Hello,

We build small test and dispensing stations for laboratories and need a benchtop XYZ gantry: a bridge-type machine that carries a tool along three straight, square axes. The work stays still on the table. We expect to take 400 a year.

The tool needs at least 180 mm of travel on each axis, at 100 mm/s. The payload is 10 kg, taken as acting at the tool's mounting face, and the tool must return to a taught point within 0.1 mm. Most jobs are much lighter. Allow for 100 km of travel per axis at full load over the machine's life, anywhere in the working area.

Our tools bolt on with four M4 screws on a 25 mm square. The gantry stands on a flat table and is bolted down from below. It must fit a space 500 mm wide, 450 mm deep and 500 mm high, not counting cable loops and loose leads. One person has to lift it into place, so please keep it under 15 kg.

It works indoors in a dry room with a little dust and no coolant. The supply is 24 V DC. The controls go in a separate cabinet, which we will build to your wiring notes. Cables to the moving axes must not drag over the work. If the power fails, the loaded tool should stay up or, at worst, come down slowly.

We know you as builders of linear axes in small batches. Please plan on no more than one dedicated die or mould for the whole machine, and on assembly by one fitter with hand tools and simple gauges.

Kind regards

## Design

## What 10 kg at the tool face does

The payload weighs 98 N. With about 0.5 kg of tool carriage, Z lifts 103 N. The harder load is overturning. The tool stands well ahead of the bridge, so its weight tips every guide behind it, and most of all the Y guide nearest the tool. That guide sets the bearing sizes. Repeatability and 100 mm/s set the drive.

## Carrying the tool over still work

| Choice | Option | Result at the brief's limits |
|---|---|---|
| Y support | Arm on one side | The tool reaches about 234 mm from the guide: 98 N × 0.234 m = 23 N m from payload alone |
| | **Bridge on two sides** | The worse side gets 11.5 N m from payload |
| Y drive | One screw, far side trailing | Drag on the far side yaws the bridge over a 332 mm arm |
| | **A screw on each side** | Each side is pushed on its own line and homed on its own switch |
| Drive | Belt, 40 mm a turn | A full motor step is 0.2 mm, twice the allowed error |
| | Trapezoidal screw, 4 mm lead | It could hold the load unpowered, but 100 mm/s needs 1,500 rpm, where a stepper has little torque |
| | **Ball screw, 10 mm lead** | 0.05 mm a step and 600 rpm, but the load can drive it back |

So the machine is four ball screw modules: two for Y, 332 mm apart, one for X and one for Z. Building all four on the same profile section lets one extrusion die serve the whole machine.

## One drive, used four times

A 1.2 N m NEMA 23 stepper turns a 16 × 10 mm screw through a jaw coupling. I take 0.5 N m at 600 rpm and 90% efficiency:

- Running thrust: 2π × 0.5 × 0.9 / 0.010 = 282 N.
- Holding thrust: 2π × 1.2 × 0.9 / 0.010 = 678 N.

| Axis | Needed at 1 m/s², before friction and the inertia of screw and rotor | Running thrust |
|---|---|---|
| Y | 18 kg moving: 18 N | 2 × 282 N |
| X | 13.5 kg moving: 14 N | 282 N |
| Z | 10.5 kg × 10.8 m/s² = 113 N | 282 N |

Two 708 angular contact bearings, back to back, take thrust both ways. The pair is good for 1.4 kN against 678 N. The far bearing, a 698, floats 0.8 mm off its lip, so the screw can grow.

The bearing support stands on the profile with the screw 31 mm above its foot. At peak thrust that is 678 × 0.031 = 21 N m. Two M4 screws hold its heel, and one from below holds its toe with about 1.0 kN. A 3 mm dowel takes the thrust: 678 N / 7.1 mm² = 96 MPa.

## Keeping the bridge from tipping

The tool face is 140 mm ahead of the Y blocks. At the right end of X the right side carries 84%: 98 × 0.140 × 0.84 = 11.5 N m. The weight of the bridge and Z axis brings it to about 14.4 N m. The long MGN12 block is rated at 36 N m static, a safety of 2.5. The short block has two thirds of its steel length and is rated at only about 13.7 N m, less than the load, so Y gets long blocks and X and Z short ones.

On X the payload acts 127 mm ahead of the rail: 12.5 N m. A second rail on a beam 48 mm higher turns this into a couple of 12.5 / 0.048 = 260 N. Two rails can fight each other, so a shim of 0.3 to 0.7 mm is picked to fill the gap at the upper block.

The X profile stands on a pad of each foot, reaching 20 mm ahead of the upright. The beam rests on a ledge of each upright, parallel to X.

## Stopping Z short of the Y motor

The X module could travel 250 mm, but Z would strike the right Y motor plate. A bar on the rail stops X while the Z carriage still has 2 mm to spare. That leaves 207.5 mm to the stop, and 204.5 mm with the controller's limit 3 mm short of it.

## Materials and processes at 400 machines

| Piece (count) | Material | Process and what it asks |
|---|---|---|
| Short, long and beam profiles (3, 1, 1) | 6063-T6 | Extruded, 700 m a year; top skimmed and rail groove milled |
| End and motor plates (4 each) | 6061-T6 | Milled; 8 mm thick, bored square to the seat |
| Bearing support (4) | 6061-T6 | Milled; two seats on one line, with a 1.5 mm web between |
| Carriages (4) | 6061-T6 | Milled; nut bore from one end, deep screw holes from the top |
| Feet, uprights, adapter, spacer (2, 2, 1, 1) | 6061-T6 | Milled; screw heads sunk |
| X stop (1) | 6061-T6 | Sawn and drilled |
| Lock nut (4) | 11SMnPb30 steel | Turned from hexagon bar |
| Beam cap (2) | 5052-H32 | Laser cut |
| Chain plate, two brackets, shim | 304 stainless | Laser cut; the brackets are bent |

Rails, blocks, screws, bearings, couplings, motors, chains, switches and connectors are bought.

## Cables clear of the work

Two drag chains, 15 × 20 mm inside, carry the X and Z cables. One lies along the beam and one hangs outside the left Y module. Links of 20 mm pitch that turn 45° bend at 10 / sin 22.5° = 26 mm, 6.5 times the diameter of the 4 mm motor cable. A cable rated for that bend over 100 km has still to be chosen. Both chains lead to one 15-pole connector at the base. The Y motors don't move, so their plugs lie on the table.

## Building it with hand tools

1. Lay each rail against one flank of its groove, then fit the block, end plate and carriage.
2. Pass the screw in from the motor end. Wind it out through the end plate, lower the bearing support onto its dowel, and wind the screw back through the bearings.
3. Fit the far bearing, lock nut, coupling and motor.
4. Set two modules parallel. Add feet and uprights, then the X module, adapter and Z module.
5. Lower the beam, pick the shim, then add chains and cables.

Dowels and shoulders set the joints; how straight and square the axes run has to be measured on the first machine. Motors and couplings come off in service without disturbing the guides. The bearing support screws, Z screws, most foot screws and lower adapter screws are covered once the machine is built.

## Check against the brief

| Target | Verdict |
|---|---|
| 180 mm travel | Met: X 204.5, Y 200, Z 200 mm |
| 100 mm/s | Met: 600 rpm, with 282 N against 113 N on Z |
| 10 kg | Met by calculation: the worst guide has a static safety of 2.5 |
| 0.1 mm repeatability | To be tested; a full step is 0.05 mm |
| 100 km at full load | To be tested; estimated 160 km for the right Y block at the right end of X |
| 500 × 450 × 500 mm | Met: about 454 × 404 × 415 mm |
| Under 15 kg | Met: 11.5 kg, estimated |
| Tool interface, table | Met: four M4 on 25 mm; the base's lower slots take drop-in nuts for bolts from below |
| Dry room, little dust | To be tested; wipers, end seals and bearing shields only |
| 24 V, wiring notes | Met for 24 V: motors, drivers and switches all run on it. The notes give supply, fuses and pins, but lack the brake |
| Cables off the work | Met: one chain lies on the beam, 172 mm up, the other outside the left Y module |
| Power failure | Missed: nothing slows the load if the Z cable is broken; the slow descent on resistors is to be tested, see below |
| One die or mould | Met: the extrusion die |
| One fitter, hand tools | To be tested on the first build |

The weak spots are these:

- **No brake.** The load turns the screw back with 103 × 0.010 × 0.9 / 2π = 0.15 N m. A relay in the cabinet closes the Z motor's phases through resistors, for an estimated descent of 10 mm/s. It does not hold the load, and it does nothing if the Z cable is broken. Z must be parked at the bottom before switching off. So this need is missed, and before release the Z motor must get a spring-applied brake that holds the full load when the power fails or the motor's cable parts. The model doesn't have this brake yet, as its wiring has still to be worked out. Its two cores belong in the motor's cable, so that a parted cable also sets the brake. But the motor's plug has four poles, all taken, and a six-pole socket beside the switch's needs 45 mm on a 40 mm bracket. The base connector has one free pin, and the Y chain's ties already hold 12.8 mm of cable on a 13.2 mm mount. The brake's torque and length must be chosen too, and its weight added to the load on the right Y guide.
- **Open loop.** There are no encoders. Only the controller and the bridge keep the two Y sides together, so homing follows every stop.
- **Low Z module.** Its lower end hangs 11 mm over the table, so taller work must stay out of its path. This is open: the buyer has yet to tell us the work's height, and if the two would meet, the module must be mounted higher.
- **Wide tools.** A tool wider than the 47 mm carriage needs a closer X limit.

design.py (build123d, millimetres) builds the pieces and their assembly, and ends with product, the parts list, where each made piece names the folder of its shop programs. Its other words: bodies: what moves as one, the first standing still; joins: how the copies of a body hold; joints: a tree, each at 0 in the pose drawn; stops: copies that meet at the end of a range; loops: pins that close a linkage; couples: gears, screws, belts and cables; cables: drawn only; order: each copy with the way it comes from, and how far; show: about six seconds of the product at work; stands: false if it is held, hung or bolted down; mounted: what a wall, door or bench holds; yearly: how many are made in a year; spec: the ratings, loads, sizes and flows of such a product; drives: what moves each axis; tools: tool points with their payload. Part 1 of 3:

FILE: design.py
"""XYZ gantry of four 40 mm ball screw modules: two for Y, one for X, one for Z."""

import cmath
import math
from collections import defaultdict, namedtuple

from build123d import *


# A module's own frame: x across, y from the far end toward the motor, z up from the profile's underside.

# ---------------------------------------------------------------- threads and holes; screws without a locking nut go in with medium threadlocker
PITCH = {1.6: 0.35, 2.5: 0.45, 3: 0.5, 4: 0.7, 5: 0.8}
CLEARANCE = {3: 3.4, 4: 4.5, 5: 5.5}
COUNTERBORE = {3: 6, 4: 8, 5: 9.5}
DRILL_POINT = 140
LEAD_IN = 0.5
DOWEL_D, DOWEL_PRESS_D, DOWEL_LENGTH, DOWEL_IN_PROFILE, DOWEL_IN_PLATE = 3, 2.97, 10, 6, 4.5  # ISO 2338 m6: pressed home in the profile, H7 in the plate
DOWEL_HEIGHTS = (3.2, 16.8)
DOWEL_PAIR_D = (3.05, DOWEL_D)  # in a plate or foot: the close hole places it, the wider one clocks it and takes up the error in their distance
DOWEL_PILOT_D, DOWEL_LEAD_IN, PAST_REAMER = 2.8, 0.3, 0.6
SHORT_DOWEL_LENGTH = 8  # under the supports and feet and behind the adapter, pressed home in a hole as deep as a plate's

# ---------------------------------------------------------------- profile, 20 series with slot 6
PROFILE_W, PROFILE_H, PROFILE_R, SECTION_R = 40, 20, 1.5, 0.4
SHORT, LONG = 330, 380
SLOT_X = 10
SLOT_W, SLOT_LIP, SLOT_INSIDE, SLOT_WALL, SLOT_DEPTH = 6.2, 1.8, 11, 3.2, 6.1
VOID_W, VOID_H, VOID_TOP = 11, 7.2, 4
PORT_D, PORT_THREAD = 4.2, 16  # M5
PORTS = [(side * SLOT_X, PROFILE_H / 2) for side in (-1, 1)]
DOWELS = [(0, height) for height in DOWEL_HEIGHTS]
KEY_W, KEY_H = 5.8, 1  # tongues that locate a piece in a slot
SLOT_NUT_L, SLOT_NUT_W, SLOT_NUT_NECK_W, SLOT_NUT_TOP, SLOT_NUT_BOTTOM = 10, 10.2, 5.8, 0.4, 5.3  # depths in the slot
SLOT_NUT_BALL_D, SLOT_NUT_BALL_Y = 2.4, 3.6  # sprung against the slot's floor, it keeps the nut where it is put
TOP_STOCK, RIDGE_W, RIDGE_H, RAIL_GROOVE_W = 0.2, 1.2, 1.5, 12.1  # the top is skimmed, and the rail lies in a groove milled between two ridges
RIDGE_FROM_END = 78  # they are milled away under the switch and the bearing support

# ---------------------------------------------------------------- guide MGN12: the short block C on X and Z, the long block H under the bridge
RAIL_W, RAIL_H, RAIL_START, RAIL_PITCH, RAIL_SHORT_BY, RAIL_SEAT = 12, 8, 5, 25, 55, 3.5
RAIL_GROOVE_X = (RAIL_W - RAIL_GROOVE_W) / 2  # the rail is pushed against the groove's +x flank, the lower one on the bridge, and all the play lies at the other
RACE_Z, RACE_R = 5.6, 1.2
BLOCK_W, BLOCK_TOP, BLOCK_UNDER, BLOCK_CAP, BLOCK_SEAL = 27, 13, 3, 4.7, 1.2
Block = namedtuple("Block", "piece steel holes y")  # steel: its length between the caps; y: its middle, from the carriage's far face
SHORT_BLOCK = Block("Rail block", 21.7, [(x, y) for y in (-7.5, 7.5) for x in (-10, 10)], 18)
LONG_BLOCK = Block("Long rail block", 32.4, [(x, y) for y in (-10, 10) for x in (-10, 10)], 23.5)  # static pitch rating 36 N m
BLOCK_THREAD = 3.5
SEAL_SCREW_X, SEAL_SCREW_Z, SEAL_SCREW_L = 7, 10.5, 9
GUIDE_PLAY = 0.03

# ---------------------------------------------------------------- plates and bearing support
AXIS_Z = 51
PLATE_T, PLATE_SEAT = 8, 2.8
END_PLATE_H, END_PLATE_CORNER = 65, 1.5
MOTOR_PLATE_W, MOTOR_PLATE_H, MOTOR_PLATE_CORNER = 57, 80, 2.5
SUPPORT_W, SUPPORT_T, SUPPORT_H, SUPPORT_CORNER = 35, 10, 45, 2
SUPPORT_FOOT, SUPPORT_FOOT_T, SUPPORT_SEAT = 12, 8, 3.6
SUPPORT_FROM_END = 44
SUPPORT_SCREW_Y = 16.5  # the heads pass behind the rear bearing
SUPPORT_DOWEL_Y = 13  # places the support on the rail's line and takes the screw's thrust
ANCHOR_Y, ANCHOR_THREAD, ANCHOR_SUNK = SUPPORT_T / 2, 11.5, 0.22  # a screw up through the profile holds the support's toe down
ANCHOR_SINK_D = 2.24 * 4 + 2 * ANCHOR_SUNK  # for the head of ISO 10642 M4

# ---------------------------------------------------------------- bearings: a pair of 708 angular contact bearings back to back, and a floating 698
JOURNAL_D = 8
FIXED_D, FIXED_W, FIXED_INNER_D = 22, 7, 12.5
FRONT_SEAT, WEB_T, WEB_D = 4, 1.5, 19  # the outer rings bear on a web between the two seats
REAR_SEAT = SUPPORT_T - FRONT_SEAT - WEB_T
SHIM_RING_D = 12  # between the inner rings; picked 0.01 thinner than the web, it sets the preload and takes the lock nut's force
FRONT_BEARING_FROM_END = SUPPORT_FROM_END - FRONT_SEAT + FIXED_W
REAR_BEARING_FROM_END = FRONT_BEARING_FROM_END - 2 * FIXED_W - WEB_T
BEARING_D, BEARING_W, INNER_RING_D = 19, 6, 11.5
RACEWAY_R, RACEWAY_DEPTH = 1.6, 0.7  # in the inner rings
FAR_SEAT, FAR_LIP_D, FAR_FLOAT = 7, 17, 0.8
FAR_BEARING_Y = FAR_SEAT - PLATE_T - FAR_FLOAT
CLIP_T, CLIP_GROOVE, CLIP_GROOVE_W, FAR_STUB = 0.8, 7.6, 0.9, 2  # DIN 471 for an 8 mm shaft
LOCK_NUT_T, LOCK_NUT_FLATS, LOCK_NUT_PITCH, LOCK_NUT_TAKE_UP = 5, 14, 0.75, 0.4  # tightened to 2.5 N m
LOCK_NUT_FROM_END = REAR_BEARING_FROM_END - LOCK_NUT_T
LOCK_NUT_NOSE_D, LOCK_NUT_NOSE = 12, 0.6  # bears on the inner ring alone
SET_SCREW_D, SET_SCREW_Z = 2.5, (LOCK_NUT_NOSE + LOCK_NUT_T) / 2  # locks the nut

# ---------------------------------------------------------------- ball screw 1610, nut to DIN 69051 form B
SCREW_D, LEAD, STARTS, BALL_R, GROOVE_DEPTH = 16, 10, 2, 1.65, 1.4
SHOULDER_D, THREAD_START, THREAD_SHORT_BY, CENTRE_HOLE_D = 11, 0.2, 50, 3.35
COLLAR_FLATS = 11  # a spanner holds the screw here while the lock nut is tightened
NUT_D, NUT_BODY, NUT_FLANGE_D, NUT_FLANGE_T, NUT_FLATS, NUT_PCD = 28, 40, 48, 10, 40, 38
NUT_HOLES = [(NUT_PCD / 2 * math.cos(math.radians(a)), NUT_PCD / 2 * math.sin(math.radians(a))) for a in (-45, 0, 45, 135, 180, 225)]
WIPER_D, WIPER_T = 23, 3

# ---------------------------------------------------------------- carriage
CARRIAGE_W, CARRIAGE_L, CARRIAGE_H = 47, 65, 40
CARRIAGE_TOP = AXIS_Z + CARRIAGE_H / 2
CARRIAGE_RECESS_W, CARRIAGE_RECESS = 27.1, 2
BLOCK_SCREW_GRIP = 3
SCREW_HOLE_D, NUT_BORE_D, NUT_BORE = 18, 28.2, 41  # the flange is screwed down when both bearings hold the screw on its line
TOOL_HOLES = [(x, y) for y in (18, 43) for x in (-12.5, 12.5)]
TOOL_THREAD, NUT_THREAD, FLANK_THREAD = 7.5, 11.5, 5
FLANK_HOLES = [(33, -5), (33, 5)]

# ---------------------------------------------------------------- motor NEMA 23 and jaw coupling
MOTOR_W, MOTOR_FLANGE_T, MOTOR_FRONT, MOTOR_STACK, MOTOR_REAR = 56.4, 5, 12, 31, 13
MOTOR_L = MOTOR_FRONT + MOTOR_STACK + MOTOR_REAR
MOTOR_PITCH, MOTOR_PILOT_D, MOTOR_PILOT_H, MOTOR_NOTCH = 47.14, 38.1, 1.5, 18.5
MOTOR_HOLES = [(x * MOTOR_PITCH / 2, y * MOTOR_PITCH / 2) for y in (-1, 1) for x in (-1, 1)]
PILOT_BORE_D, PILOT_BORE, COUPLING_HOLE_D = 38.15, 2, 28
SHAFT_D, SHAFT_L = 6.35, 20.6
ROTOR_D, STATOR_ROOM_D, MOTOR_BEARING_D, MOTOR_BEARING_W = 26, 44, 22, 7
GROMMET_W, GROMMET_H, GROMMET_FROM_FACE = 10, 2.5, 49
COUPLING_D, COUPLING_L, HUB_L, SPIDER_T = 20, 25, 8.2, 8
COUPLING_FROM_END = LOCK_NUT_FROM_END - COUPLING_L
CLAMP_X, CLAMP_Z, CLAMP_GRIP = 6.3, 3, 3

# ---------------------------------------------------------------- bridge
SPAN = 332
FOOT_T, FOOT_REBATE, FOOT_SEAT = 8, 1, 3.5
FOOT_HOLES, FOOT_DOWELS = ([(x, y) for y in rows for x in (-18, 18)] for rows in ((17, 45), (31,)))
UPRIGHT_T, RIB_W, RIB_LOW, RIB_HIGH, UPRIGHT_SEAT = 7, 8, 4, 1.5, 2.8
UPRIGHT_DEPTH = UPRIGHT_T + RIB_LOW
UPRIGHT_HOLE_X, UPRIGHT_THREAD = 15, 9
UPRIGHT_ROOTS = [(-18, 7.5), (0, 5.5), (18, 7.5)]  # screws from under the foot
X_MODULE_Z, BEAM_Z = 104, 152
BEAM_TOP = BEAM_Z + PROFILE_W / 2
UPRIGHT_BASE = CARRIAGE_TOP + FOOT_T - FOOT_REBATE
UPRIGHT_H = BEAM_TOP - UPRIGHT_BASE
UPRIGHT_ROWS = [z + side * SLOT_X - UPRIGHT_BASE for z in (X_MODULE_Z, BEAM_Z) for side in (-1, 1)]
PAD_W, PAD_TOP = 24, X_MODULE_Z - PROFILE_W / 2 - CARRIAGE_TOP  # the X profile stands on the foot, up to 20 ahead of the upright, and so props the bridge
LEDGE_W, LEDGE_T, LEDGE_OUT, LEDGE_TOP = 24, 6, 4, BEAM_Z - PROFILE_W / 2 - UPRIGHT_BASE  # the beam rests on it, parallel to the X profile
UPRIGHT_HOLES = [(side * UPRIGHT_HOLE_X, row) for row in UPRIGHT_ROWS for side in (-1, 1)]
CAP_W, CAP_T = 38.5, 1.5

# ---------------------------------------------------------------- saddle
ADAPTER_T, ADAPTER_BELOW, ADAPTER_ABOVE = 14, 23, 86
ADAPTER_CHANNEL_W, ADAPTER_CHANNEL, ADAPTER_SEAT, Z_SCREW_SEAT = 40.5, 3, 5.5, 4.8
ADAPTER_CHANNEL_X = (PROFILE_W - ADAPTER_CHANNEL_W) / 2  # the Z profile, as wide as extruded, lies against the channel's +x flank, and all the play at the other
CHANNEL_LEAD_IN, ADAPTER_LEAD_IN = 0.3, 1  # for the Z profile, and for the spacer as the beam comes down
ADAPTER_DOWELS = [(x, (CARRIAGE_W + DOWEL_D) / 2) for x in (-26, 26)]  # they rest on the X carriage's upper flank and set Z square to X
RAIL_RISE = BEAM_Z - X_MODULE_Z
SPACER_W, SPACER_SEAT, SPACER_THREAD = 30, 7, 8
SHIM_T = 0.5  # picked from 0.3 to 0.7 to suit the gap, so that the two X guides don't strain each other
SPACER_H = CARRIAGE_TOP - PROFILE_H - BLOCK_TOP - SHIM_T
SPACER_HOLES = [(x, CARRIAGE_L / 2 + y) for y in (-26.5, 26.5) for x in (-8, 8)]
SPACER_BLOCK = SHORT_BLOCK._replace(y=21)
ADAPTER_HOLES = [(CARRIAGE_L / 2 - y, rise - x) for holes, rise in ((TOOL_HOLES, 0), (SPACER_HOLES, RAIL_RISE)) for x, y in holes]
Z_SCREW_HOLES = [(side * SLOT_X, rise) for rise in (27.5, 78) for side in (-1, 1)]  # driven from behind, before the beam is there
Z_MODULE_FOOT = 21

# ---------------------------------------------------------------- pose and travel
Y_POSE, X_POSE, Z_POSE = 65, 155.5, 122  # each carriage's distance from its end plate
OVERRUN = 3
STROKE_Y, STROKE_X, STROKE_Z = 200, 250, 200
X_REACH = 110  # to the right, where the X stop halts the carriage before the Z module meets the Y module
X_STOP_L, X_STOP_H = X_POSE - X_REACH, 10  # on the rail behind the screw, butted against the end plate
HOLDING_TORQUE, RUNNING_TORQUE, EFFICIENCY, SPEED, PAYLOAD = 1.2, 0.5, 0.9, 100, 10  # N m, N m at 600 rpm, of the screw, mm/s, kg
HOLDING_THRUST, RUNNING_THRUST = (math.floor(2000 * math.pi * torque * EFFICIENCY / LEAD) for torque in (HOLDING_TORQUE, RUNNING_TORQUE))
BRIDGE_Y = Y_POSE + UPRIGHT_DEPTH
SADDLE_X = LONG / 2 - X_POSE - CARRIAGE_L / 2
ADAPTER_Y = BRIDGE_Y + CARRIAGE_TOP
Z_MODULE_Y = ADAPTER_Y + ADAPTER_T - ADAPTER_CHANNEL

# ---------------------------------------------------------------- drag chains, 15 x 20 inside
LINK_PITCH, LINK_H, LINK_W, LINK_INSIDE_W, LINK_INSIDE_H, LINK_BEND = 20, 20, 30, 20, 15, 45
CHEEK_R, CHEEK_T, LINK_PLAY, LINK_PIN_D = 8.5, 2.4, 0.2, 4.5
END_L, END_TIP_H, END_SLOPE, END_FLOOR, END_HOLES = 28, 8, 15, 2, (11.5, 23)
END_PIN_H, LINK_BACKLASH = 10.5, 0.5
TIE_AT, TIE_MOUNT_L, TIE_MOUNT_W, TIE_MOUNT_ROOF, TIE_W, TIE_T = sum(END_HOLES) / 2, 7, 13.2, 1.5, 2.5, 1  # strain relief in each end link
SHEET_T, SHEET_R, SHEET_CORNER = 1.5, 1.5, 2  # the base bracket
ARM_T, ARM_R = 3, 4  # the two brackets that stand out
CHAIN_TOP_Z = BEAM_TOP + ARM_T + END_PIN_H
X_CHAIN_Y, Y_CHAIN_X = BRIDGE_Y + PROFILE_H / 2, -210
X_CHAIN_FIXED, X_CHAIN_MOVING = (-151, X_CHAIN_Y, CHAIN_TOP_Z), (SADDLE_X + 25, X_CHAIN_Y, 276)
Y_CHAIN_FIXED, Y_CHAIN_MOVING = (Y_CHAIN_X, 318, PROFILE_H + END_PIN_H), (Y_CHAIN_X, Y_POSE - 12, CHAIN_TOP_Z)
# A chain rolls as it lies: its links, how the first ones sag, the slopes that follow each other through its loop, and how the last ones level out.
X_CHAIN_SHAPE = 23, (-0.4, -0.8, -1.2, -1.2, -0.8, -0.4), (0, 1, 3, 4, 5, 6, 36, 80, 124, 153, 180), (0.09, 0.17, 0.3, 0.7)
Y_CHAIN_SHAPE = 25, (), (0, 19, 20, 20, 20, 20, 21, 49, 86, 124, 160), (0.42, 0.93)

# ---------------------------------------------------------------- home switches, plugs and cables
SWITCH_FROM_END, SWITCH_W, SWITCH_GAP = 53, 7, 1  # the ball nut's flange passes over its face
SWITCH_H = AXIS_Z - NUT_FLATS / 2 - SWITCH_GAP - PROFILE_H  # the face stands 2 above the rail
SWITCH_NOSE, SWITCH_TAIL, SWITCH_LUG, SWITCH_LUG_T = 4, 14, 9, 2
SWITCH_SCREW_Y, SWITCH_LEAD_Y, SWITCH_LEAD_Z = -SWITCH_TAIL - SWITCH_LUG / 2, -6, 3.5
POLE_PITCH, PLUG_H, PLUG_L, PLUG_IN = 3, 4.4, 12, 6
SOCKET_L, SOCKET_WALL, SOCKET_LUG, SOCKET_LUG_T, SOCKET_PEG_D, PEG_HOLE_D = 14, 1.2, 3.3, 2, 2, 2.2
SOCKET_H = PLUG_H + 2 * SOCKET_WALL
LATCH_W, LATCH_T, CATCH_Y, CATCH_H = 3, 0.9, -3, 0.6
Z_SOCKETS = {4: (-12.5, -22), 3: (7.5, -22)}  # poles: the mouth's place on the Z chain bracket
X_SOCKETS = {4: (-216, 36), 3: (-194, 36)}  # poles: the mouth's place on the chain plate
LEAD_D, MOTOR_CABLE_D, SWITCH_CABLE_D = 1.4, 4, 2.4
X_LANES, Y_LANES = (-1.3, 2.1), (4.6, 1.3, -1.3, -4.6)  # Z motor, Z switch, X switch, X motor: each from its chain's middle
Y_MOTOR_PLUG, Y_SWITCH_PLUG = (26, 398), (35, 360)  # on the table, from each Y profile's middle and far end

# ---------------------------------------------------------------- coils of spare motor lead
COIL_R, Y_COIL_R, COIL_CLOSES = 19, 22, 0.2
X_COIL, Y_COIL, Z_COIL = (-232, 96, 159), (8, 440, 17), (-30, 150, 394)

# ---------------------------------------------------------------- chain brackets
# The chain plate lies on the beam, with y = 0 under the X chain's middle
CHAIN_PLATE_OUTLINE = [(-156, -10), (-156, 10), (-179, 10), (-179, 38), (-225, 38), (-225, 18), (-209, 18), (-209, -3), (-225, -3), (-225, -27), (-195, -27), (-195, -10)]
X_FIXED_HOLES = [(X_CHAIN_FIXED[0] - hole, 0) for hole in END_HOLES]
Y_MOVING_HOLES = [(Y_CHAIN_X, Y_CHAIN_MOVING[1] + hole - X_CHAIN_Y) for hole in END_HOLES]
Z_BRACKET_L, Z_BRACKET_LEG, Z_BRACKET_HOLE = 87, 23, 16
Z_BRACKET_TOP = X_CHAIN_MOVING[2] - END_PIN_H
X_MOVING_HOLES = [(X_CHAIN_MOVING[0] - hole - SADDLE_X, X_CHAIN_Y - Z_MODULE_Y) for hole in END_HOLES]
BASE_BRACKET_X, BASE_BRACKET_Y = -(SPAN + PROFILE_W) / 2, 232
BASE_BRACKET_W, BASE_BRACKET_L, BASE_BRACKET_LEG, BASE_BRACKET_HOLES = 44, 96, 19.5, (8, 88)
SHELF_W, SHELF_L, SHELF_NOTCH = 39, 115, 11
Y_FIXED_HOLES = [(Y_CHAIN_X - BASE_BRACKET_X, Y_CHAIN_FIXED[1] + hole - BASE_BRACKET_Y) for hole in END_HOLES]
DSUB_Y, DSUB_DOWN, DSUB_LEG_L = 48, 12.2, 48
DSUB_SCREWS, DSUB_BODY, DSUB_CUTOUT, DSUB_NOTCH = 33.3, (27.5, 10.7), (28.8, 11.4), 3.2  # DA-15 to IEC 60807: rear body, and panel cut-out with open screw notches

LOW = (Align.CENTER, Align.CENTER, Align.MIN)
HIGH = (Align.CENTER, Align.CENTER, Align.MAX)
ON_EDGE = (Align.CENTER, Align.MIN)


def tap_drill(d):
    return round(d - PITCH[d], 2)


def drilled_depth(d, thread):
    """Depth of the full tap drill under a blind thread."""
    return thread + 2 * PITCH[d]


def point_length(d):
    return d / 2 / math.tan(math.radians(DRILL_POINT / 2))


def rail_holes(length):
    count = (length - RAIL_SHORT_BY) // RAIL_PITCH
    return [RAIL_START + RAIL_PITCH * (k + 0.5) for k in range(count)]


def turned(*points):
    """A solid of revolution about Z through (radius, z) points."""
    with BuildPart(mode=Mode.PRIVATE) as part:
        with BuildSketch(Plane.XZ):
            Polygon(*points, align=None)
        revolve(axis=Axis.Z)
    return part.part


def blind_thread(d, thread):
    """What a blind tapped hole takes away, from z = 0 down."""
    r, depth = tap_drill(d) / 2, drilled_depth(d, thread)
    return turned((0, 0), (0, -depth - point_length(2 * r)), (r, -depth), (r, -thread), (d / 2, -thread), (d / 2, 0))


def dowel_hole(d, depth, beyond):
    """What a blind reamed hole takes away, from z = 0 down; its pilot drill goes on beyond the reamer."""
    r, pilot = d / 2, DOWEL_PILOT_D / 2
    return turned((0, 0), (0, -depth - beyond - point_length(DOWEL_PILOT_D)), (pilot, -depth - beyond), (pilot, -depth), (r, -depth), (r, -DOWEL_LEAD_IN), (r + DOWEL_LEAD_IN, 0))


def dowel_pair(places):
    """What the two holes that slip over a pair of dowels take away, from z = 0 up."""
    return [Location((x, y, 0), (180, 0, 0)) * dowel_hole(d, DOWEL_IN_PLATE, PAST_REAMER) for (x, y), d in zip(places, DOWEL_PAIR_D)]


def circles(part, diameter):
    return part.edges().filter_by(GeomType.CIRCLE).filter_by(lambda edge: abs(2 * edge.radius - diameter) < 1e-3)


# ================================================================ made pieces
def slot_outline(mouth, lip, inside, wall, depth):
    """A T-slot that opens toward +y, its mouth on y = 0."""
    half = [(mouth / 2, 0), (mouth / 2, -lip), (inside / 2, -lip), (inside / 2, -wall), (inside / 2 - depth + wall, -depth)]
    return [(-x, y) for x, y in half] + half[::-1]


def profile_section():
    """As extruded, with stock on the top and between the ridges."""
    mouths = [Location((x, z), turn) for x in (-SLOT_X, SLOT_X) for z, turn in ((PROFILE_H, 0), (0, 180))]
    mouths += [Location((side * PROFILE_W / 2, PROFILE_H / 2), -90 * side) for side in (-1, 1)]
    void = [(VOID_W / 2, 0), (VOID_TOP / 2, VOID_H / 2), (-VOID_TOP / 2, VOID_H / 2)]
    with BuildSketch() as section:
        RectangleRounded(PROFILE_W, PROFILE_H + TOP_STOCK, PROFILE_R, align=ON_EDGE)
        with Locations(*mouths):
            Polygon(*slot_outline(SLOT_W, SLOT_LIP, SLOT_INSIDE, SLOT_WALL, SLOT_DEPTH), align=None, mode=Mode.SUBTRACT)
            Rectangle(SLOT_W, RIDGE_H, mode=Mode.SUBTRACT)
        with Locations(*[(side * (SLOT_X - SLOT_W / 2 - RIDGE_W / 2), PROFILE_H) for side in (-1, 1)]):
            Rectangle(RIDGE_W, RIDGE_H, align=ON_EDGE)
        with Locations((0, PROFILE_H / 2)):
            Polygon(*void, *[(-x, -y) for x, y in void], align=None, mode=Mode.SUBTRACT)
        fillet(section.vertices().filter_by(lambda v: abs(v.X) < PROFILE_W / 2 - PROFILE_R - 0.1 or abs(v.Y - PROFILE_H / 2) < SLOT_W), SECTION_R)
        with Locations(*PORTS):
            Circle(PORT_D / 2, mode=Mode.SUBTRACT)
    return section.sketch


def profile_ends(length):
    return Plane.XZ, Plane((0, length, 0), x_dir=(-1, 0, 0), z_dir=(0, 1, 0))


def rail_profile(length):
    """Skimmed, grooved and tapped for a rail, with a thread in each port."""
    section, port = profile_section(), Solid.make_cylinder(2.5, PORT_THREAD, Plane.XY.offset(-PORT_THREAD))
    with BuildPart(mode=Mode.PRIVATE) as part:
        with BuildSketch(Plane.XZ):
            add(section)
        extrude(amount=-length)
        with BuildSketch(Plane.XZ):
            with Locations((0, PROFILE_H)):
                Rectangle(PROFILE_W, RIDGE_H, align=ON_EDGE)
                Rectangle(2 * SLOT_X, RIDGE_H, align=ON_EDGE, mode=Mode.SUBTRACT)
            with Locations((RAIL_GROOVE_X, PROFILE_H)):
                Rectangle(RAIL_GROOVE_W, RIDGE_H, align=ON_EDGE)
        extrude(amount=-length, mode=Mode.SUBTRACT)
        with Locations(*[(0, y, PROFILE_H) for y in rail_holes(length)]):
            Hole(1.5, PROFILE_H / 2)
        with Locations(*profile_ends(length)), Locations(*PORTS):
            add(port, mode=Mode.SUBTRACT)
    return part.part


def module_profile(length):
    """With the seat of the bearing support, and dowel holes for it and both plates."""
    blank, support = rail_profile(length), length - SUPPORT_FROM_END
    end_dowel, support_dowel = dowel_hole(DOWEL_PRESS_D, DOWEL_IN_PROFILE, 0.1), dowel_hole(DOWEL_PRESS_D, DOWEL_IN_PLATE, PAST_REAMER)
    with BuildPart() as part:
        add(blank)
        with Locations((0, length, PROFILE_H)):
            Box(PROFILE_W, RIDGE_FROM_END, RIDGE_H, align=(Align.CENTER, Align.MAX, Align.MIN), mode=Mode.SUBTRACT)
        with Locations(*profile_ends(length)), Locations(*DOWELS):
            add(end_dowel, mode=Mode.SUBTRACT)
        with Locations((0, support + SUPPORT_DOWEL_Y, PROFILE_H)):
            add(support_dowel, mode=Mode.SUBTRACT)
        with Locations(Location((0, support + ANCHOR_Y, 0), (180, 0, 0))):
            CounterSinkHole(CLEARANCE[4] / 2, ANCHOR_SINK_D / 2, counter_sink_angle=90)
    return part.part


def make_short_profile():
    return module_profile(SHORT)


def make_long_profile():
    return module_profile(LONG)


def make_beam_profile():
    return rail_profile(LONG)


def plate_outline(width, height, corner):
    return [(-width / 2, 0), (width / 2, 0), (width / 2, height - corner), (width / 2 - corner, height), (corner - width / 2, height), (-width / 2, height - corner)]


def profile_plate(width, height, corner):
    """The blank of a plate that is screwed and dowelled to a profile's end; z = 0 lies on the profile."""
    dowels = dowel_pair(DOWELS)
    with BuildPart(mode=Mode.PRIVATE) as part:
        with BuildSketch():
            Polygon(*plate_outline(width, height, corner), align=None)
        extrude(amount=PLATE_T)
        with Locations(Plane.XY.offset(PLATE_T)), Locations(*PORTS):
            CounterBoreHole(CLEARANCE[5] / 2, COUNTERBORE[5] / 2, PLATE_T - PLATE_SEAT)
        add(dowels, mode=Mode.SUBTRACT)
    return part.part


def make_end_plate():
    blank = profile_plate(PROFILE_W, END_PLATE_H, END_PLATE_CORNER)
    with BuildPart() as part:
        add(blank)
        with Locations((0, AXIS_Z, PLATE_T)):
            CounterBoreHole(FAR_LIP_D / 2, BEARING_D / 2, FAR_SEAT)
        chamfer(circles(part, BEARING_D).sort_by(Axis.Z)[-1], LEAD_IN)
    return part.part


def make_motor_plate():
    blank = profile_plate(MOTOR_PLATE_W, MOTOR_PLATE_H, MOTOR_PLATE_CORNER)
    with BuildPart() as part:
        add(blank)
        with Locations((0, AXIS_Z, PLATE_T)):
            CounterBoreHole(COUPLING_HOLE_D / 2, PILOT_BORE_D / 2, PILOT_BORE)
            with Locations(*MOTOR_HOLES):
                Hole(2)
        chamfer(circles(part, PILOT_BORE_D).sort_by(Axis.Z)[-1], LEAD_IN)
    return part.part


def make_bearing_support():
    """z = 0 faces the carriage, y = 0 stands on the profile."""
    anchor, dowel = blind_thread(4, ANCHOR_THREAD), dowel_hole(DOWEL_D, DOWEL_IN_PLATE, PAST_REAMER)
    with BuildPart() as part:
        with BuildSketch():
            Polygon(*plate_outline(SUPPORT_W, SUPPORT_H, SUPPORT_CORNER), align=None)
        extrude(amount=SUPPORT_T)
        with BuildSketch():
            Rectangle(SUPPORT_W, SUPPORT_FOOT_T, align=ON_EDGE)
        extrude(amount=SUPPORT_T + SUPPORT_FOOT)
        with BuildSketch():
            with Locations((-SLOT_X, -KEY_H), (SLOT_X, -KEY_H)):
                Rectangle(KEY_W, KEY_H, align=ON_EDGE)
        extrude(amount=SUPPORT_T)
        with Locations((0, AXIS_Z - PROFILE_H, SUPPORT_T)):
            CounterBoreHole(WEB_D / 2, FIXED_D / 2, REAR_SEAT)
        with Locations((0, AXIS_Z - PROFILE_H, 0)):
            Hole(FIXED_D / 2, FRONT_SEAT)
        mouths = circles(part, FIXED_D).sort_by(Axis.Z)
        chamfer([mouths[0], mouths[-1]], 0.3)
        with Locations(Plane.XZ):
            with Locations((0, ANCHOR_Y)):
                add(anchor, mode=Mode.SUBTRACT)
            with Locations((0, SUPPORT_DOWEL_Y)):
                add(dowel, mode=Mode.SUBTRACT)
        with Locations(*[Location((x, SUPPORT_FOOT_T, SUPPORT_SCREW_Y), (-90, 0, 0)) for x in (-SLOT_X, SLOT_X)]):
            CounterBoreHole(CLEARANCE[4] / 2, COUNTERBORE[4] / 2, SUPPORT_FOOT_T - SUPPORT_SEAT)
    return part.part


def carriage(block, top_holes, dowels=()):
    """The origin is where the screw leaves the far face."""
    tool, nut, flank = blind_thread(4, TOOL_THREAD), blind_thread(5, NUT_THREAD), blind_thread(3, FLANK_THREAD)
    dowel = dowel_hole(DOWEL_PRESS_D, DOWEL_IN_PLATE, PAST_REAMER)
    flange_face = Plane((0, CARRIAGE_L, 0), x_dir=(-1, 0, 0), z_dir=(0, 1, 0))
    with BuildPart() as part:
        with BuildSketch(Plane.XZ):
            Rectangle(CARRIAGE_W, CARRIAGE_H)
            with Locations((0, -CARRIAGE_H / 2)):
                Rectangle(CARRIAGE_RECESS_W, CARRIAGE_RECESS, align=ON_EDGE, mode=Mode.SUBTRACT)
        extrude(amount=-CARRIAGE_L)
        with Locations(flange_face):
            CounterBoreHole(SCREW_HOLE_D / 2, NUT_BORE_D / 2, NUT_BORE)
            with Locations(*NUT_HOLES):
                add(nut, mode=Mode.SUBTRACT)
        chamfer(circles(part, NUT_BORE_D).sort_by(Axis.Y)[-1], LEAD_IN)
        with Locations((0, block.y, CARRIAGE_H / 2)), Locations(*block.holes):
            CounterBoreHole(CLEARANCE[3] / 2, COUNTERBORE[3] / 2, CARRIAGE_H - CARRIAGE_RECESS - BLOCK_SCREW_GRIP)
        with Locations(Plane.XY.offset(CARRIAGE_H / 2)), Locations(*top_holes):
            add(tool, mode=Mode.SUBTRACT)
        for x, y in dowels:
            with Locations((x, y, CARRIAGE_H / 2)):
                add(dowel, mode=Mode.SUBTRACT)
        with Locations(*[Location((side * CARRIAGE_W / 2, y, z), (0, side * 90, 0)) for side in (-1, 1) for y, z in FLANK_HOLES]):
            add(flank, mode=Mode.SUBTRACT)
    return part.part


def make_carriage():
    return carriage(SHORT_BLOCK, TOOL_HOLES)


def make_base_carriage():
    """Drilled for the long block and for the foot, which covers its top."""
    return carriage(LONG_BLOCK, FOOT_HOLES, FOOT_DOWELS)


def make_lock_nut():
    """z = 0 bears on the inner ring"""
    with BuildPart() as part:
        with BuildSketch(Plane.XY.offset(LOCK_NUT_NOSE)):
            RegularPolygon(LOCK_NUT_FLATS / 2, 6, major_radius=False)
        extrude(amount=LOCK_NUT_T - LOCK_NUT_NOSE)
        Cylinder(LOCK_NUT_NOSE_D / 2, LOCK_NUT_NOSE, align=LOW)
        Hole(JOURNAL_D / 2)
        with Locations(Location((0, LOCK_NUT_FLATS / 2, SET_SCREW_Z), (-90, 0, 0))):
            Hole(SET_SCREW_D / 2, LOCK_NUT_FLATS / 2)
    return part.part


def make_x_stop():
    """y = 0 bears on the end plate, z = 0 lies on the rail; the rail's first screw holds it"""
    with BuildPart() as part:
        with BuildSketch():
            Rectangle(RAIL_W, X_STOP_L, align=ON_EDGE)
            with Locations((0, rail_holes(LONG)[0])):
                Circle(CLEARANCE[3] / 2, mode=Mode.SUBTRACT)
        extrude(amount=X_STOP_H)
    return part.part


def make_foot():
    dowels = dowel_pair(FOOT_DOWELS)
    with BuildPart() as part:
        with BuildSketch():
            Rectangle(CARRIAGE_W, CARRIAGE_L, align=ON_EDGE)
        extrude(amount=FOOT_T)
        with BuildSketch(Plane.XY.offset(FOOT_T)):
            Rectangle(CARRIAGE_W, UPRIGHT_DEPTH, align=ON_EDGE)
        extrude(amount=-FOOT_REBATE, mode=Mode.SUBTRACT)
        with BuildSketch():
            with Locations((0, UPRIGHT_DEPTH)):
                Rectangle(PAD_W, PROFILE_H, align=ON_EDGE)
        extrude(amount=PAD_TOP)
        with Locations(Plane.XY.offset(FOOT_T)), Locations(*FOOT_HOLES):
            CounterBoreHole(CLEARANCE[4] / 2, COUNTERBORE[4] / 2, FOOT_T - FOOT_SEAT)
        add(dowels, mode=Mode.SUBTRACT)
        with Locations(*[Location((x, y, 0), (180, 0, 0)) for x, y in UPRIGHT_ROOTS]):
            CounterBoreHole(CLEARANCE[4] / 2, COUNTERBORE[4] / 2, FOOT_T - FOOT_REBATE - UPRIGHT_SEAT)
    return part.part


def make_upright():
    """z = 0 bears on the profiles, y = 0 stands on the foot."""
    root = blind_thread(4, UPRIGHT_THREAD)
    with BuildPart() as part:
        with BuildSketch():
            Rectangle(CARRIAGE_W, UPRIGHT_H, align=ON_EDGE)
        extrude(amount=UPRIGHT_T)
        with BuildSketch(Plane.YZ):
            Polygon((0, UPRIGHT_T), (UPRIGHT_H, UPRIGHT_T), (UPRIGHT_H, UPRIGHT_T + RIB_HIGH), (0, UPRIGHT_T + RIB_LOW), align=None)
        extrude(amount=RIB_W / 2, both=True)
        with BuildSketch():
            with Locations((0, LEDGE_TOP - LEDGE_T)):
                Rectangle(LEDGE_W, LEDGE_T, align=ON_EDGE)
        extrude(amount=-LEDGE_OUT)
        with Locations(Plane.XY.offset(UPRIGHT_T)), Locations(*UPRIGHT_HOLES):
            CounterBoreHole(CLEARANCE[4] / 2, COUNTERBORE[4] / 2, UPRIGHT_T - UPRIGHT_SEAT)
        with Locations(Plane.XZ), Locations(*[(x, UPRIGHT_DEPTH - y) for x, y in UPRIGHT_ROOTS]):
            add(root, mode=Mode.SUBTRACT)
    return part.part


def make_spacer_block():
    """Stands on the beam's rail block and, with its shim, brings it level with the X carriage's face"""
    thread = blind_thread(4, SPACER_THREAD)
    with BuildPart() as part:
        with BuildSketch():
            Rectangle(SPACER_W, CARRIAGE_L, align=ON_EDGE)
        extrude(amount=SPACER_H)
        with Locations((0, SPACER_BLOCK.y, SPACER_H)), Locations(*SPACER_BLOCK.holes):
            CounterBoreHole(CLEARANCE[3] / 2, COUNTERBORE[3] / 2, SPACER_H - SPACER_SEAT)
        with Locations(Plane.XY.offset(SPACER_H)), Locations(*SPACER_HOLES):
            add(thread, mode=Mode.SUBTRACT)
    return part.part


def make_spacer_shim():
    """Between the spacer and the adapter"""
    with BuildPart() as part:
        with BuildSketch():
            RectangleRounded(SPACER_W, CARRIAGE_L, SHEET_CORNER, align=ON_EDGE)
            with Locations(*SPACER_HOLES):
                Circle(CLEARANCE[4] / 2, mode=Mode.SUBTRACT)
        extrude(amount=SHIM_T)
    return part.part


def make_adapter_plate():
    """z = 0 lies on the X carriage, y = 0 is level with the X screw; the Z profile lies in the channel, against one flank."""
    dowel = dowel_hole(DOWEL_PRESS_D, DOWEL_IN_PLATE, PAST_REAMER)
    with BuildPart() as part:
        with BuildSketch(Plane.XZ.offset(ADAPTER_BELOW)):
            Rectangle(CARRIAGE_L, ADAPTER_T, align=ON_EDGE)
            with Locations((ADAPTER_CHANNEL_X, ADAPTER_T - ADAPTER_CHANNEL)):
                Rectangle(ADAPTER_CHANNEL_W, ADAPTER_CHANNEL, align=ON_EDGE, mode=Mode.SUBTRACT)
        extrude(amount=-ADAPTER_BELOW - ADAPTER_ABOVE)
        chamfer(part.edges().filter_by(Axis.Y).group_by(Axis.Z)[-1].sort_by(Axis.X)[1:3], CHANNEL_LEAD_IN)
        chamfer(part.edges().filter_by(Axis.X).group_by(Axis.Z)[0].sort_by(Axis.Y)[-1], ADAPTER_LEAD_IN)
        with Locations(*ADAPTER_DOWELS):
            add(dowel, rotation=(180, 0, 0), mode=Mode.SUBTRACT)
        with Locations(*[(-x, y, ADAPTER_T) for x, y in ADAPTER_HOLES]):
            CounterBoreHole(CLEARANCE[4] / 2, COUNTERBORE[4] / 2, ADAPTER_T - ADAPTER_SEAT)
        with Locations(*[Location((x, y, 0), (180, 0, 0)) for x, y in Z_SCREW_HOLES]):
            CounterBoreHole(CLEARANCE[4] / 2, COUNTERBORE[4] / 2, ADAPTER_T - ADAPTER_CHANNEL - Z_SCREW_SEAT)
    return part.part


def make_beam_cap():
    with BuildPart() as part:
        with BuildSketch():
            RectangleRounded(CAP_W, PROFILE_H, PROFILE_R, align=ON_EDGE)
            with Locations(*PORTS):
                Circle(CLEARANCE[5] / 2, mode=Mode.SUBTRACT)
        extrude(amount=CAP_T)
    return part.part


def socket_width(poles):
    return poles * POLE_PITCH + 2 * SOCKET_WALL


def socket_screw(poles, mouth=(0, 0)):
    return (mouth[0] + socket_width(poles) / 2 + SOCKET_LUG, mouth[1] - SOCKET_L / 2)


def socket_peg(mouth=(0, 0)):
    return (mouth[0], mouth[1] - SOCKET_L / 2)


def make_chain_plate():
    with BuildPart() as part:
        with BuildSketch() as outline:
            Polygon(*CHAIN_PLATE_OUTLINE, align=None)
            fillet(outline.vertices(), SHEET_CORNER)
        extrude(amount=ARM_T)
        with Locations(*X_FIXED_HOLES, *Y_MOVING_HOLES):
            Hole(CLEARANCE[4] / 2)
        with Locations(*[socket_screw(*socket) for socket in X_SOCKETS.items()]):
            Hole(1.5)
        with Locations(*map(socket_peg, X_SOCKETS.values())):
            Hole(PEG_HOLE_D / 2)
    return part.part


def bent_leg(leg, flat, t, radius):
    """Section of a sheet that lies under y = 0 from x = -flat and is bent down to end on x = 0."""
    with BuildSketch(mode=Mode.PRIVATE) as section:
        Polygon((0, 0), (-flat, 0), (-flat, -t), (-t, -t), (-t, -leg), (0, -leg), align=None)
        fillet(section.vertices().sort_by_distance((-t, -t))[0], radius)
        fillet(section.vertices().sort_by_distance((0, 0))[0], radius + t)
    return section.sketch


def make_z_chain_bracket():
    """y = 0 lies on the Z profile's back, and the chain's end stands on z = 0."""
    section = bent_leg(Z_BRACKET_LEG, Z_BRACKET_L, ARM_T, ARM_R)
    with BuildPart() as part:
        with BuildSketch(Plane.YZ):
            add(section)
        extrude(amount=PROFILE_W / 2, both=True)
        fillet(part.edges().filter_by(Axis.Z).group_by(Axis.Y)[0] + part.edges().filter_by(Axis.Y).group_by(Axis.Z)[0], SHEET_CORNER)
        with Locations(*X_MOVING_HOLES):
            Hole(CLEARANCE[4] / 2)
        with Locations(*[socket_screw(*socket) for socket in Z_SOCKETS.items()]):
            Hole(1.5)
        with Locations(*map(socket_peg, Z_SOCKETS.values())):
            Hole(PEG_HOLE_D / 2)
        with Locations(Plane.XZ), Locations((-SLOT_X, -Z_BRACKET_HOLE), (SLOT_X, -Z_BRACKET_HOLE)):
            Hole(CLEARANCE[4] / 2)
    return part.part


def make_base_bracket():
    """x = 0 lies on the left Y profile, the chain's end stands on z = 0, and the outer leg carries the connector"""
    inner, outer = (bent_leg(BASE_BRACKET_LEG, SHELF_W, SHEET_T, SHEET_R) for _ in range(2))
    outer_face = Plane((-BASE_BRACKET_W, DSUB_Y, 0), x_dir=(0, -1, 0), z_dir=(-1, 0, 0))
    with BuildPart() as part:
        with BuildSketch(Plane.XZ):
            add(inner)
        extrude(amount=-BASE_BRACKET_L)
        with BuildSketch(Plane((-BASE_BRACKET_W, DSUB_Y, 0), x_dir=(-1, 0, 0), z_dir=(0, 1, 0))):
            add(outer)
        extrude(amount=DSUB_LEG_L / 2, both=True)
        with BuildSketch():
            with Locations((-SHELF_W, 0)):
                Rectangle(SHELF_W - SHELF_NOTCH, SHELF_L, align=(Align.MIN, Align.MIN))
        extrude(amount=-SHEET_T)
        corners = part.edges().filter_by(Axis.Z).filter_by(lambda edge: edge.center().X < -SHELF_NOTCH + 1 and edge.center().Z > -SHEET_T)
        fillet(corners.group_by(Axis.Y)[0] + corners.group_by(Axis.Y)[-1] + part.edges().filter_by(Axis.X).group_by(Axis.Z)[0], SHEET_CORNER)
        with Locations(*Y_FIXED_HOLES):
            Hole(CLEARANCE[4] / 2)
        with Locations(Plane.YZ), Locations(*[(y, -PROFILE_H / 2) for y in BASE_BRACKET_HOLES]):
            Hole(CLEARANCE[4] / 2, SHEET_T)
        with BuildSketch(outer_face):
            with Locations((0, -DSUB_DOWN)):
                RectangleRounded(*DSUB_CUTOUT, SHEET_CORNER)
                SlotCenterToCenter(DSUB_SCREWS, DSUB_NOTCH)
        extrude(amount=-SHEET_T, mode=Mode.SUBTRACT)
    return part.part


# ================================================================ bought pieces
def key_socket(part, across, depth):
    """Sinks the hexagon for the key into the top of the screw that is being built."""
    top = part.part.bounding_box().max.Z
    with BuildSketch(Plane.XY.offset(top)) as hexagon:
        RegularPolygon(across / 2, 6, major_radius=False)
    extrude(hexagon.sketch, amount=-depth, mode=Mode.SUBTRACT)


def cap_screw(d, length):
    """ISO 4762"""
    head, key = {2.5: (4.5, 2), 3: (5.5, 2.5), 4: (7, 3), 5: (8.5, 4)}[d]
    with BuildPart() as part:
        add(turned((0, -length), (0.38 * d, -length), (d / 2, 0.12 * d - length), (d / 2, 0), (head / 2, 0), (head / 2, 0.9 * d), (head / 2 - 0.09 * d, d), (0, d)))
        key_socket(part, key, 0.55 * d)
    return part.part


def button_screw(d, length):
    """ISO 7380"""
    head, key, high = 1.9 * d, {3: 2, 4: 2.5, 5: 3}[d], 0.55 * d
    with BuildPart() as part:
        with BuildSketch(Plane.XZ):
            with BuildLine():
                Polyline((0.4 * d, high), (0, high), (0, -length), (0.38 * d, -length), (d / 2, 0.12 * d - length), (d / 2, 0), (head / 2, 0), (head / 2, 0.15 * high))
                RadiusArc((head / 2, 0.15 * high), (0.4 * d, high), -1.4 * d)
            make_face()
        revolve(axis=Axis.Z)
        key_socket(part, key, 0.6 * high)
    return part.part


def countersunk_screw(d, length):
    """ISO 10642"""
    with BuildPart() as part:
        add(turned((0, -length), (0.4 * d, -length), (d / 2, 0.1 * d - length), (d / 2, -0.62 * d), (1.12 * d, 0), (0, 0)))
        key_socket(part, {3: 2, 4: 2.5}[d], 0.44 * d)
    return part.part


def make_set_screw():
    """Flush in the lock nut, with its brass tip on the thread."""
    r, length = SET_SCREW_D / 2, (LOCK_NUT_FLATS - JOURNAL_D) / 2
    with BuildPart() as part:
        add(turned((0, -length), (r - 0.3, -length), (r, 0.3 - length), (r, 0), (0, 0)))
        key_socket(part, 1.3, 1.2)
    return part.part


def hexagon_nut(d, flats, height, collar=0):
    """ISO 4032, or with the collar that holds a nylon ring, ISO 10511"""
    r, corner, bevel = flats / 2, 0.585 * flats, 0.14 * height
    with BuildPart() as part:
        with BuildSketch():
            RegularPolygon(r, 6, major_radius=False)
        extrude(amount=height)
        add(turned((d / 2, 0), (r, 0), (corner, bevel), (corner, height - bevel), (r, height), (d / 2, height)), mode=Mode.INTERSECT)
        if collar:
            add(turned((d / 2, height), (r - 0.2, height), (r - 0.2, height + collar - 0.5), (r - 0.7, height + collar), (d / 2, height + collar)))
    return part.part


def dowel_pin(length):
    with BuildPart() as part:
        Cylinder(DOWEL_D / 2, length, align=LOW)
        chamfer(circles(part, DOWEL_D), 0.3)
    return part.part


def slot_nut(d):
    """Sliding nut for slot 6, with its spring ball pressed back by the slot's floor; z = 0 is the profile's face."""
    with BuildPart() as part:
        with BuildSketch(Plane.XZ):
            Polygon(*slot_outline(SLOT_NUT_NECK_W, SLOT_LIP, SLOT_NUT_W, SLOT_WALL - 0.2, SLOT_NUT_BOTTOM), align=None)
            Rectangle(SLOT_NUT_W, SLOT_NUT_TOP, align=(Align.CENTER, Align.MAX), mode=Mode.SUBTRACT)
        extrude(amount=SLOT_NUT_L / 2, both=True)
        with Locations((0, SLOT_NUT_BALL_Y, SLOT_NUT_BALL_D / 2 - SLOT_DEPTH)):
            Sphere(SLOT_NUT_BALL_D / 2)
        Hole(d / 2)
    return part.part


def rail(length):
    """Stands on z = 0, in the frame of its profile."""
    with BuildPart() as part:
        with BuildSketch(Plane.XZ.offset(-RAIL_START)) as section:
            Rectangle(RAIL_W, RAIL_H, align=ON_EDGE)
            chamfer(section.vertices(), 0.4)
            with Locations((-RAIL_W / 2, RACE_Z), (RAIL_W / 2, RACE_Z)):
                Circle(RACE_R, mode=Mode.SUBTRACT)
        extrude(amount=RAIL_SHORT_BY - length)
        with Locations(*[(0, y, RAIL_H) for y in rail_holes(length)]):
            CounterBoreHole(1.75, COUNTERBORE[3] / 2, RAIL_H - RAIL_SEAT)
    return part.part


def block_section(inset, play):
    with BuildSketch(mode=Mode.PRIVATE) as section:
        with Locations((0, BLOCK_UNDER)):
            Rectangle(BLOCK_W - 2 * inset, BLOCK_TOP - BLOCK_UNDER - inset, align=ON_EDGE)
        Rectangle(RAIL_W + 2 * play, RAIL_H + 0.3, align=ON_EDGE, mode=Mode.SUBTRACT)
        with Locations((-RAIL_W / 2, RACE_Z), (RAIL_W / 2, RACE_Z)):
            Circle(RACE_R - play)
    return section.sketch


def rail_block(block):
    section = block_section(0, GUIDE_PLAY)
    with BuildPart() as part:
        with BuildSketch(Plane.XZ):
            add(section)
        extrude(amount=block.steel / 2, both=True)
        with Locations(Plane.XY.offset(BLOCK_TOP)), Locations(*block.holes):
            Hole(1.5, BLOCK_THREAD)
        with Locations(Plane.XZ), Locations((-SEAL_SCREW_X, SEAL_SCREW_Z), (SEAL_SCREW_X, SEAL_SCREW_Z)):
            Hole(0.8)
    return part.part


def block_end(start, thickness, play):
    """y = 0 is the end of the block's steel."""
    section = block_section(0.3, play)
    with BuildPart() as part:
        with BuildSketch(Plane.XZ.offset(start)):
            add(section)
        extrude(amount=thickness)
        with Locations(Plane.XZ):
            with Locations((-SEAL_SCREW_X, SEAL_SCREW_Z), (0, SEAL_SCREW_Z), (SEAL_SCREW_X, SEAL_SCREW_Z)):
                Hole(0.8, CARRIAGE_L)
    return part.part


def make_return_cap():
    return block_end(0, BLOCK_CAP, 0.3)


def make_end_seal():
    return block_end(BLOCK_CAP, BLOCK_SEAL, 0.1)


def make_seal_screw():
    with BuildPart() as part:
        add(turned((0, -SEAL_SCREW_L), (0.8, -SEAL_SCREW_L), (0.8, 0), (1.6, 0), (1.6, 0.5), (1, 1), (0, 1)))
        key_socket(part, 1, 0.6)
    return part.part

def ball_track(length):
    """The rolled length of the screw: one twisted slice for each groove's spacing, sewn end to end."""
    r, step = SCREW_D / 2, LEAD / STARTS
    centre = r - GROOVE_DEPTH + BALL_R
    half = math.sqrt(BALL_R**2 - (centre - r) ** 2)
    along = [half * math.sin(math.pi * k / 8) for k in range(-4, 5)]
    groove = [Vector(centre - math.sqrt(BALL_R**2 - z * z), 0).rotate(Axis.Z, 360 * z / LEAD) for z in along]
    edges = [Edge.make_spline(groove), Edge.make_three_point_arc(groove[-1], (0, r), -groove[0])]
    section = Face(Wire(edges + [edge.rotate(Axis.Z, 180) for edge in edges]))
    flanks = Solid.extrude_linear_with_rotation(section, (0, 0, 0), (0, 0, step), 180).faces().filter_by(GeomType.PLANE, reverse=True)
    slices = [Pos(0, 0, k * step) * flank for k in range(round(length / step)) for flank in flanks]
    return Solid(Shell([section, *slices, Pos(0, 0, length) * section])).fix()


def ball_screw(length):
    """Along z, from the far end of its profile."""
    r, rolled = JOURNAL_D / 2, length - THREAD_SHORT_BY
    clip, collar, shoulder = FAR_BEARING_Y - BEARING_W, THREAD_START + rolled, length - FRONT_BEARING_FROM_END
    tip, thread_end, end = clip - FAR_STUB, length - LOCK_NUT_FROM_END - LOCK_NUT_TAKE_UP, length - LOCK_NUT_FROM_END + HUB_L
    far = turned((0, tip + CENTRE_HOLE_D * math.cos(math.radians(30))), (CENTRE_HOLE_D / 2, tip), (r - 0.3, tip), (r, tip + 0.3), (r, clip - CLIP_GROOVE_W), (CLIP_GROOVE / 2, clip - CLIP_GROOVE_W),
                 (CLIP_GROOVE / 2, clip), (r, clip), (r, FAR_BEARING_Y), (SHOULDER_D / 2, FAR_BEARING_Y), (SHOULDER_D / 2, THREAD_START), (0, THREAD_START))
    near = turned((0, collar), (FIXED_INNER_D / 2, collar), (FIXED_INNER_D / 2, shoulder), (r, shoulder), (r, thread_end - 0.4), (r - 0.4, thread_end),
                  (SHAFT_D / 2, thread_end), (SHAFT_D / 2, end - 0.4), (SHAFT_D / 2 - 0.4, end), (0, end))
    track = ball_track(rolled)
    with BuildPart() as part:
        add(near)
        Box(SCREW_D, COLLAR_FLATS, length, align=LOW, mode=Mode.INTERSECT)
        with Locations((0, 0, THREAD_START)):
            add(track)
        add(far)
    return part.part


def make_ball_nut():
    """z = 0 bears on the carriage."""
    bore = SCREW_D / 2 + 0.1
    with BuildPart() as part:
        add(turned((bore, -NUT_BODY), (NUT_D / 2 - 0.5, -NUT_BODY), (NUT_D / 2, 0.5 - NUT_BODY), (NUT_D / 2, 0), (NUT_FLANGE_D / 2, 0), (NUT_FLANGE_D / 2, NUT_FLANGE_T - 0.5),
                   (NUT_FLANGE_D / 2 - 0.5, NUT_FLANGE_T), (WIPER_D / 2, NUT_FLANGE_T), (WIPER_D / 2, NUT_FLANGE_T - WIPER_T), (bore, NUT_FLANGE_T - WIPER_T)))
        Box(NUT_FLANGE_D + 1, NUT_FLATS, 3 * NUT_BODY, mode=Mode.INTERSECT)
        with Locations(*NUT_HOLES):
            Hole(CLEARANCE[5] / 2)
    return part.part


def ring(bore, outside, width):
    with BuildPart() as part:
        with BuildSketch():
            Circle(outside / 2)
            Circle(bore / 2, mode=Mode.SUBTRACT)
        extrude(amount=width)
    return part.part


def inner_ring(land, width):
    blank = ring(JOURNAL_D, land, width)
    with BuildPart() as part:
        add(blank)
        with Locations((0, 0, width / 2)):
            Torus(land / 2 - RACEWAY_DEPTH + RACEWAY_R, RACEWAY_R, mode=Mode.SUBTRACT)
    return part.part


def outer_ring(land, outside, width):
    inside, shield, r = land / 2 + 0.05, outside / 2 - 1.2, outside / 2
    with BuildPart() as part:
        add(turned((inside, 0.3), (shield, 0.3), (shield, 0), (r - 0.3, 0), (r, 0.3), (r, width - 0.3), (r - 0.3, width), (shield, width), (shield, width - 0.3), (inside, width - 0.3)))
        with Locations((0, 0, width / 2)):
            Torus(land / 2 - RACEWAY_DEPTH + RACEWAY_R, RACEWAY_R - GUIDE_PLAY)
    return part.part


def make_circlip():
    with BuildPart() as part:
        with BuildSketch():
            with Locations((0, -0.3)):
                Circle(CLIP_GROOVE / 2 + 1.2)
            with Locations((-1.8, 5.2), (1.8, 5.2)):
                Circle(1.5)
                Circle(0.6, mode=Mode.SUBTRACT)
            Circle(CLIP_GROOVE / 2, mode=Mode.SUBTRACT)
            Rectangle(1, 10, align=ON_EDGE, mode=Mode.SUBTRACT)
        extrude(amount=CLIP_T)
    return part.part


def sector(radius, angle):
    half = math.radians(angle / 2)
    return [(0, 0), (radius * math.cos(half), -radius * math.sin(half)), (radius * math.cos(half), radius * math.sin(half))]


def jaws(count):
    """The sectors that the hubs' jaws fill."""
    with BuildSketch(mode=Mode.PRIVATE) as section:
        with PolarLocations(0, count, 45):
            Polygon(*sector(COUPLING_D, 52), align=None)
        Circle(COUPLING_D / 2, mode=Mode.INTERSECT)
        Circle(COUPLING_D / 4, mode=Mode.SUBTRACT)
    return section.sketch


def make_coupling_hub():
    """z = 0 is the outer face; the screw draws the slit shut."""
    claws = jaws(2)
    with BuildPart() as part:
        Cylinder(COUPLING_D / 2, HUB_L, align=LOW)
        chamfer(part.edges().sort_by(Axis.Z)[0], 0.4)
        with BuildSketch(Plane.XY.offset(HUB_L)):
            add(claws)
        extrude(amount=SPIDER_T)
        Hole(SHAFT_D / 2, HUB_L)
        Box(COUPLING_D, 0.8, 2 * CLAMP_Z + 0.4, align=(Align.MIN, Align.CENTER, Align.MIN), mode=Mode.SUBTRACT)
        with Locations((0, 0, 2 * CLAMP_Z)):
            Box(COUPLING_D, COUPLING_D, 0.5, align=(Align.CENTER, Align.MIN, Align.MIN), mode=Mode.SUBTRACT)
        with Locations(Location((CLAMP_X, 0, CLAMP_Z), (-90, 0, 0))):
            Hole(1.25, COUPLING_D)
            Cylinder(1.45, CLAMP_GRIP, align=LOW, mode=Mode.SUBTRACT)
            with Locations((0, 0, CLAMP_GRIP)):
                Cylinder(2.4, COUPLING_D, align=LOW, mode=Mode.SUBTRACT)
    return part.part


def make_spider():
    claws = jaws(4)
    with BuildPart() as part:
        with BuildSketch():
            Circle(COUPLING_D / 2 - 0.1)
            add(claws, mode=Mode.SUBTRACT)
            Circle(SHAFT_D / 2 + 0.3, mode=Mode.SUBTRACT)
        extrude(amount=COUPLING_L - 2 * HUB_L)
    return part.part


def motor_section():
    """The frame, notched at the corners for the flange screws."""
    with BuildSketch(mode=Mode.PRIVATE) as section:
        Rectangle(MOTOR_W, MOTOR_W)
        with GridLocations(2 * MOTOR_NOTCH + MOTOR_W, 2 * MOTOR_NOTCH + MOTOR_W, 2, 2):
            RectangleRounded(MOTOR_W, MOTOR_W, 5.5, mode=Mode.SUBTRACT)
        fillet(section.vertices().filter_by(lambda v: max(abs(v.X), abs(v.Y)) > MOTOR_W / 2 - 0.1), 2)
    return section.sketch


def make_motor_front_cap():
    """All parts of the motor have z = 0 on its flange, and the shaft toward +z."""
    section = motor_section()
    with BuildPart() as part:
        with BuildSketch():
            add(section)
        extrude(amount=-MOTOR_FRONT)
        with BuildSketch():
            RectangleRounded(MOTOR_W, MOTOR_W, 4)
        extrude(amount=-MOTOR_FLANGE_T)
        Cylinder(MOTOR_PILOT_D / 2, MOTOR_PILOT_H, align=LOW)
        chamfer(circles(part, MOTOR_PILOT_D).sort_by(Axis.Z)[-1], 0.3)
        with Locations(*MOTOR_HOLES):
            Hole(2.6, MOTOR_FLANGE_T)
        with Locations((0, 0, -MOTOR_FRONT)):
            Cylinder(STATOR_ROOM_D / 2, 4, align=LOW, mode=Mode.SUBTRACT)
            Cylinder(MOTOR_BEARING_D / 2, 4 + MOTOR_BEARING_W, align=LOW, mode=Mode.SUBTRACT)
        Hole(SHAFT_D / 2 + 1)
    return part.part


def make_motor_stator():
    section = motor_section()
    with BuildPart() as part:
        with BuildSketch(Plane.XY.offset(-MOTOR_FRONT)):
            add(section)
            Circle(STATOR_ROOM_D / 2, mode=Mode.SUBTRACT)
            with PolarLocations(STATOR_ROOM_D / 2 - 4.5, 8):
                Rectangle(10, 5)
            Circle(ROTOR_D / 2 + 0.1, mode=Mode.SUBTRACT)
        extrude(amount=-MOTOR_STACK)
    return part.part


def make_motor_rear_cap():
    section = motor_section()
    with BuildPart() as part:
        with BuildSketch(Plane.XY.offset(-MOTOR_L)):
            add(section)
        extrude(amount=MOTOR_REAR)
        chamfer(part.edges().group_by(Axis.Z)[0], 0.8)
        with Locations((0, 0, MOTOR_REAR - MOTOR_L)):
            Cylinder(STATOR_ROOM_D / 2, 4, align=HIGH, mode=Mode.SUBTRACT)
            Cylinder(MOTOR_BEARING_D / 2, 4 + MOTOR_BEARING_W, align=HIGH, mode=Mode.SUBTRACT)
        Hole(SHAFT_D / 2 + 1)
    return part.part


def make_motor_grommet():
    with BuildPart() as part:
        with BuildSketch(Plane.XZ.offset(MOTOR_W / 2)):
            with Locations((0, -GROMMET_FROM_FACE)):
                RectangleRounded(GROMMET_W, 7, 1.5)
        extrude(amount=GROMMET_H)
    return part.part
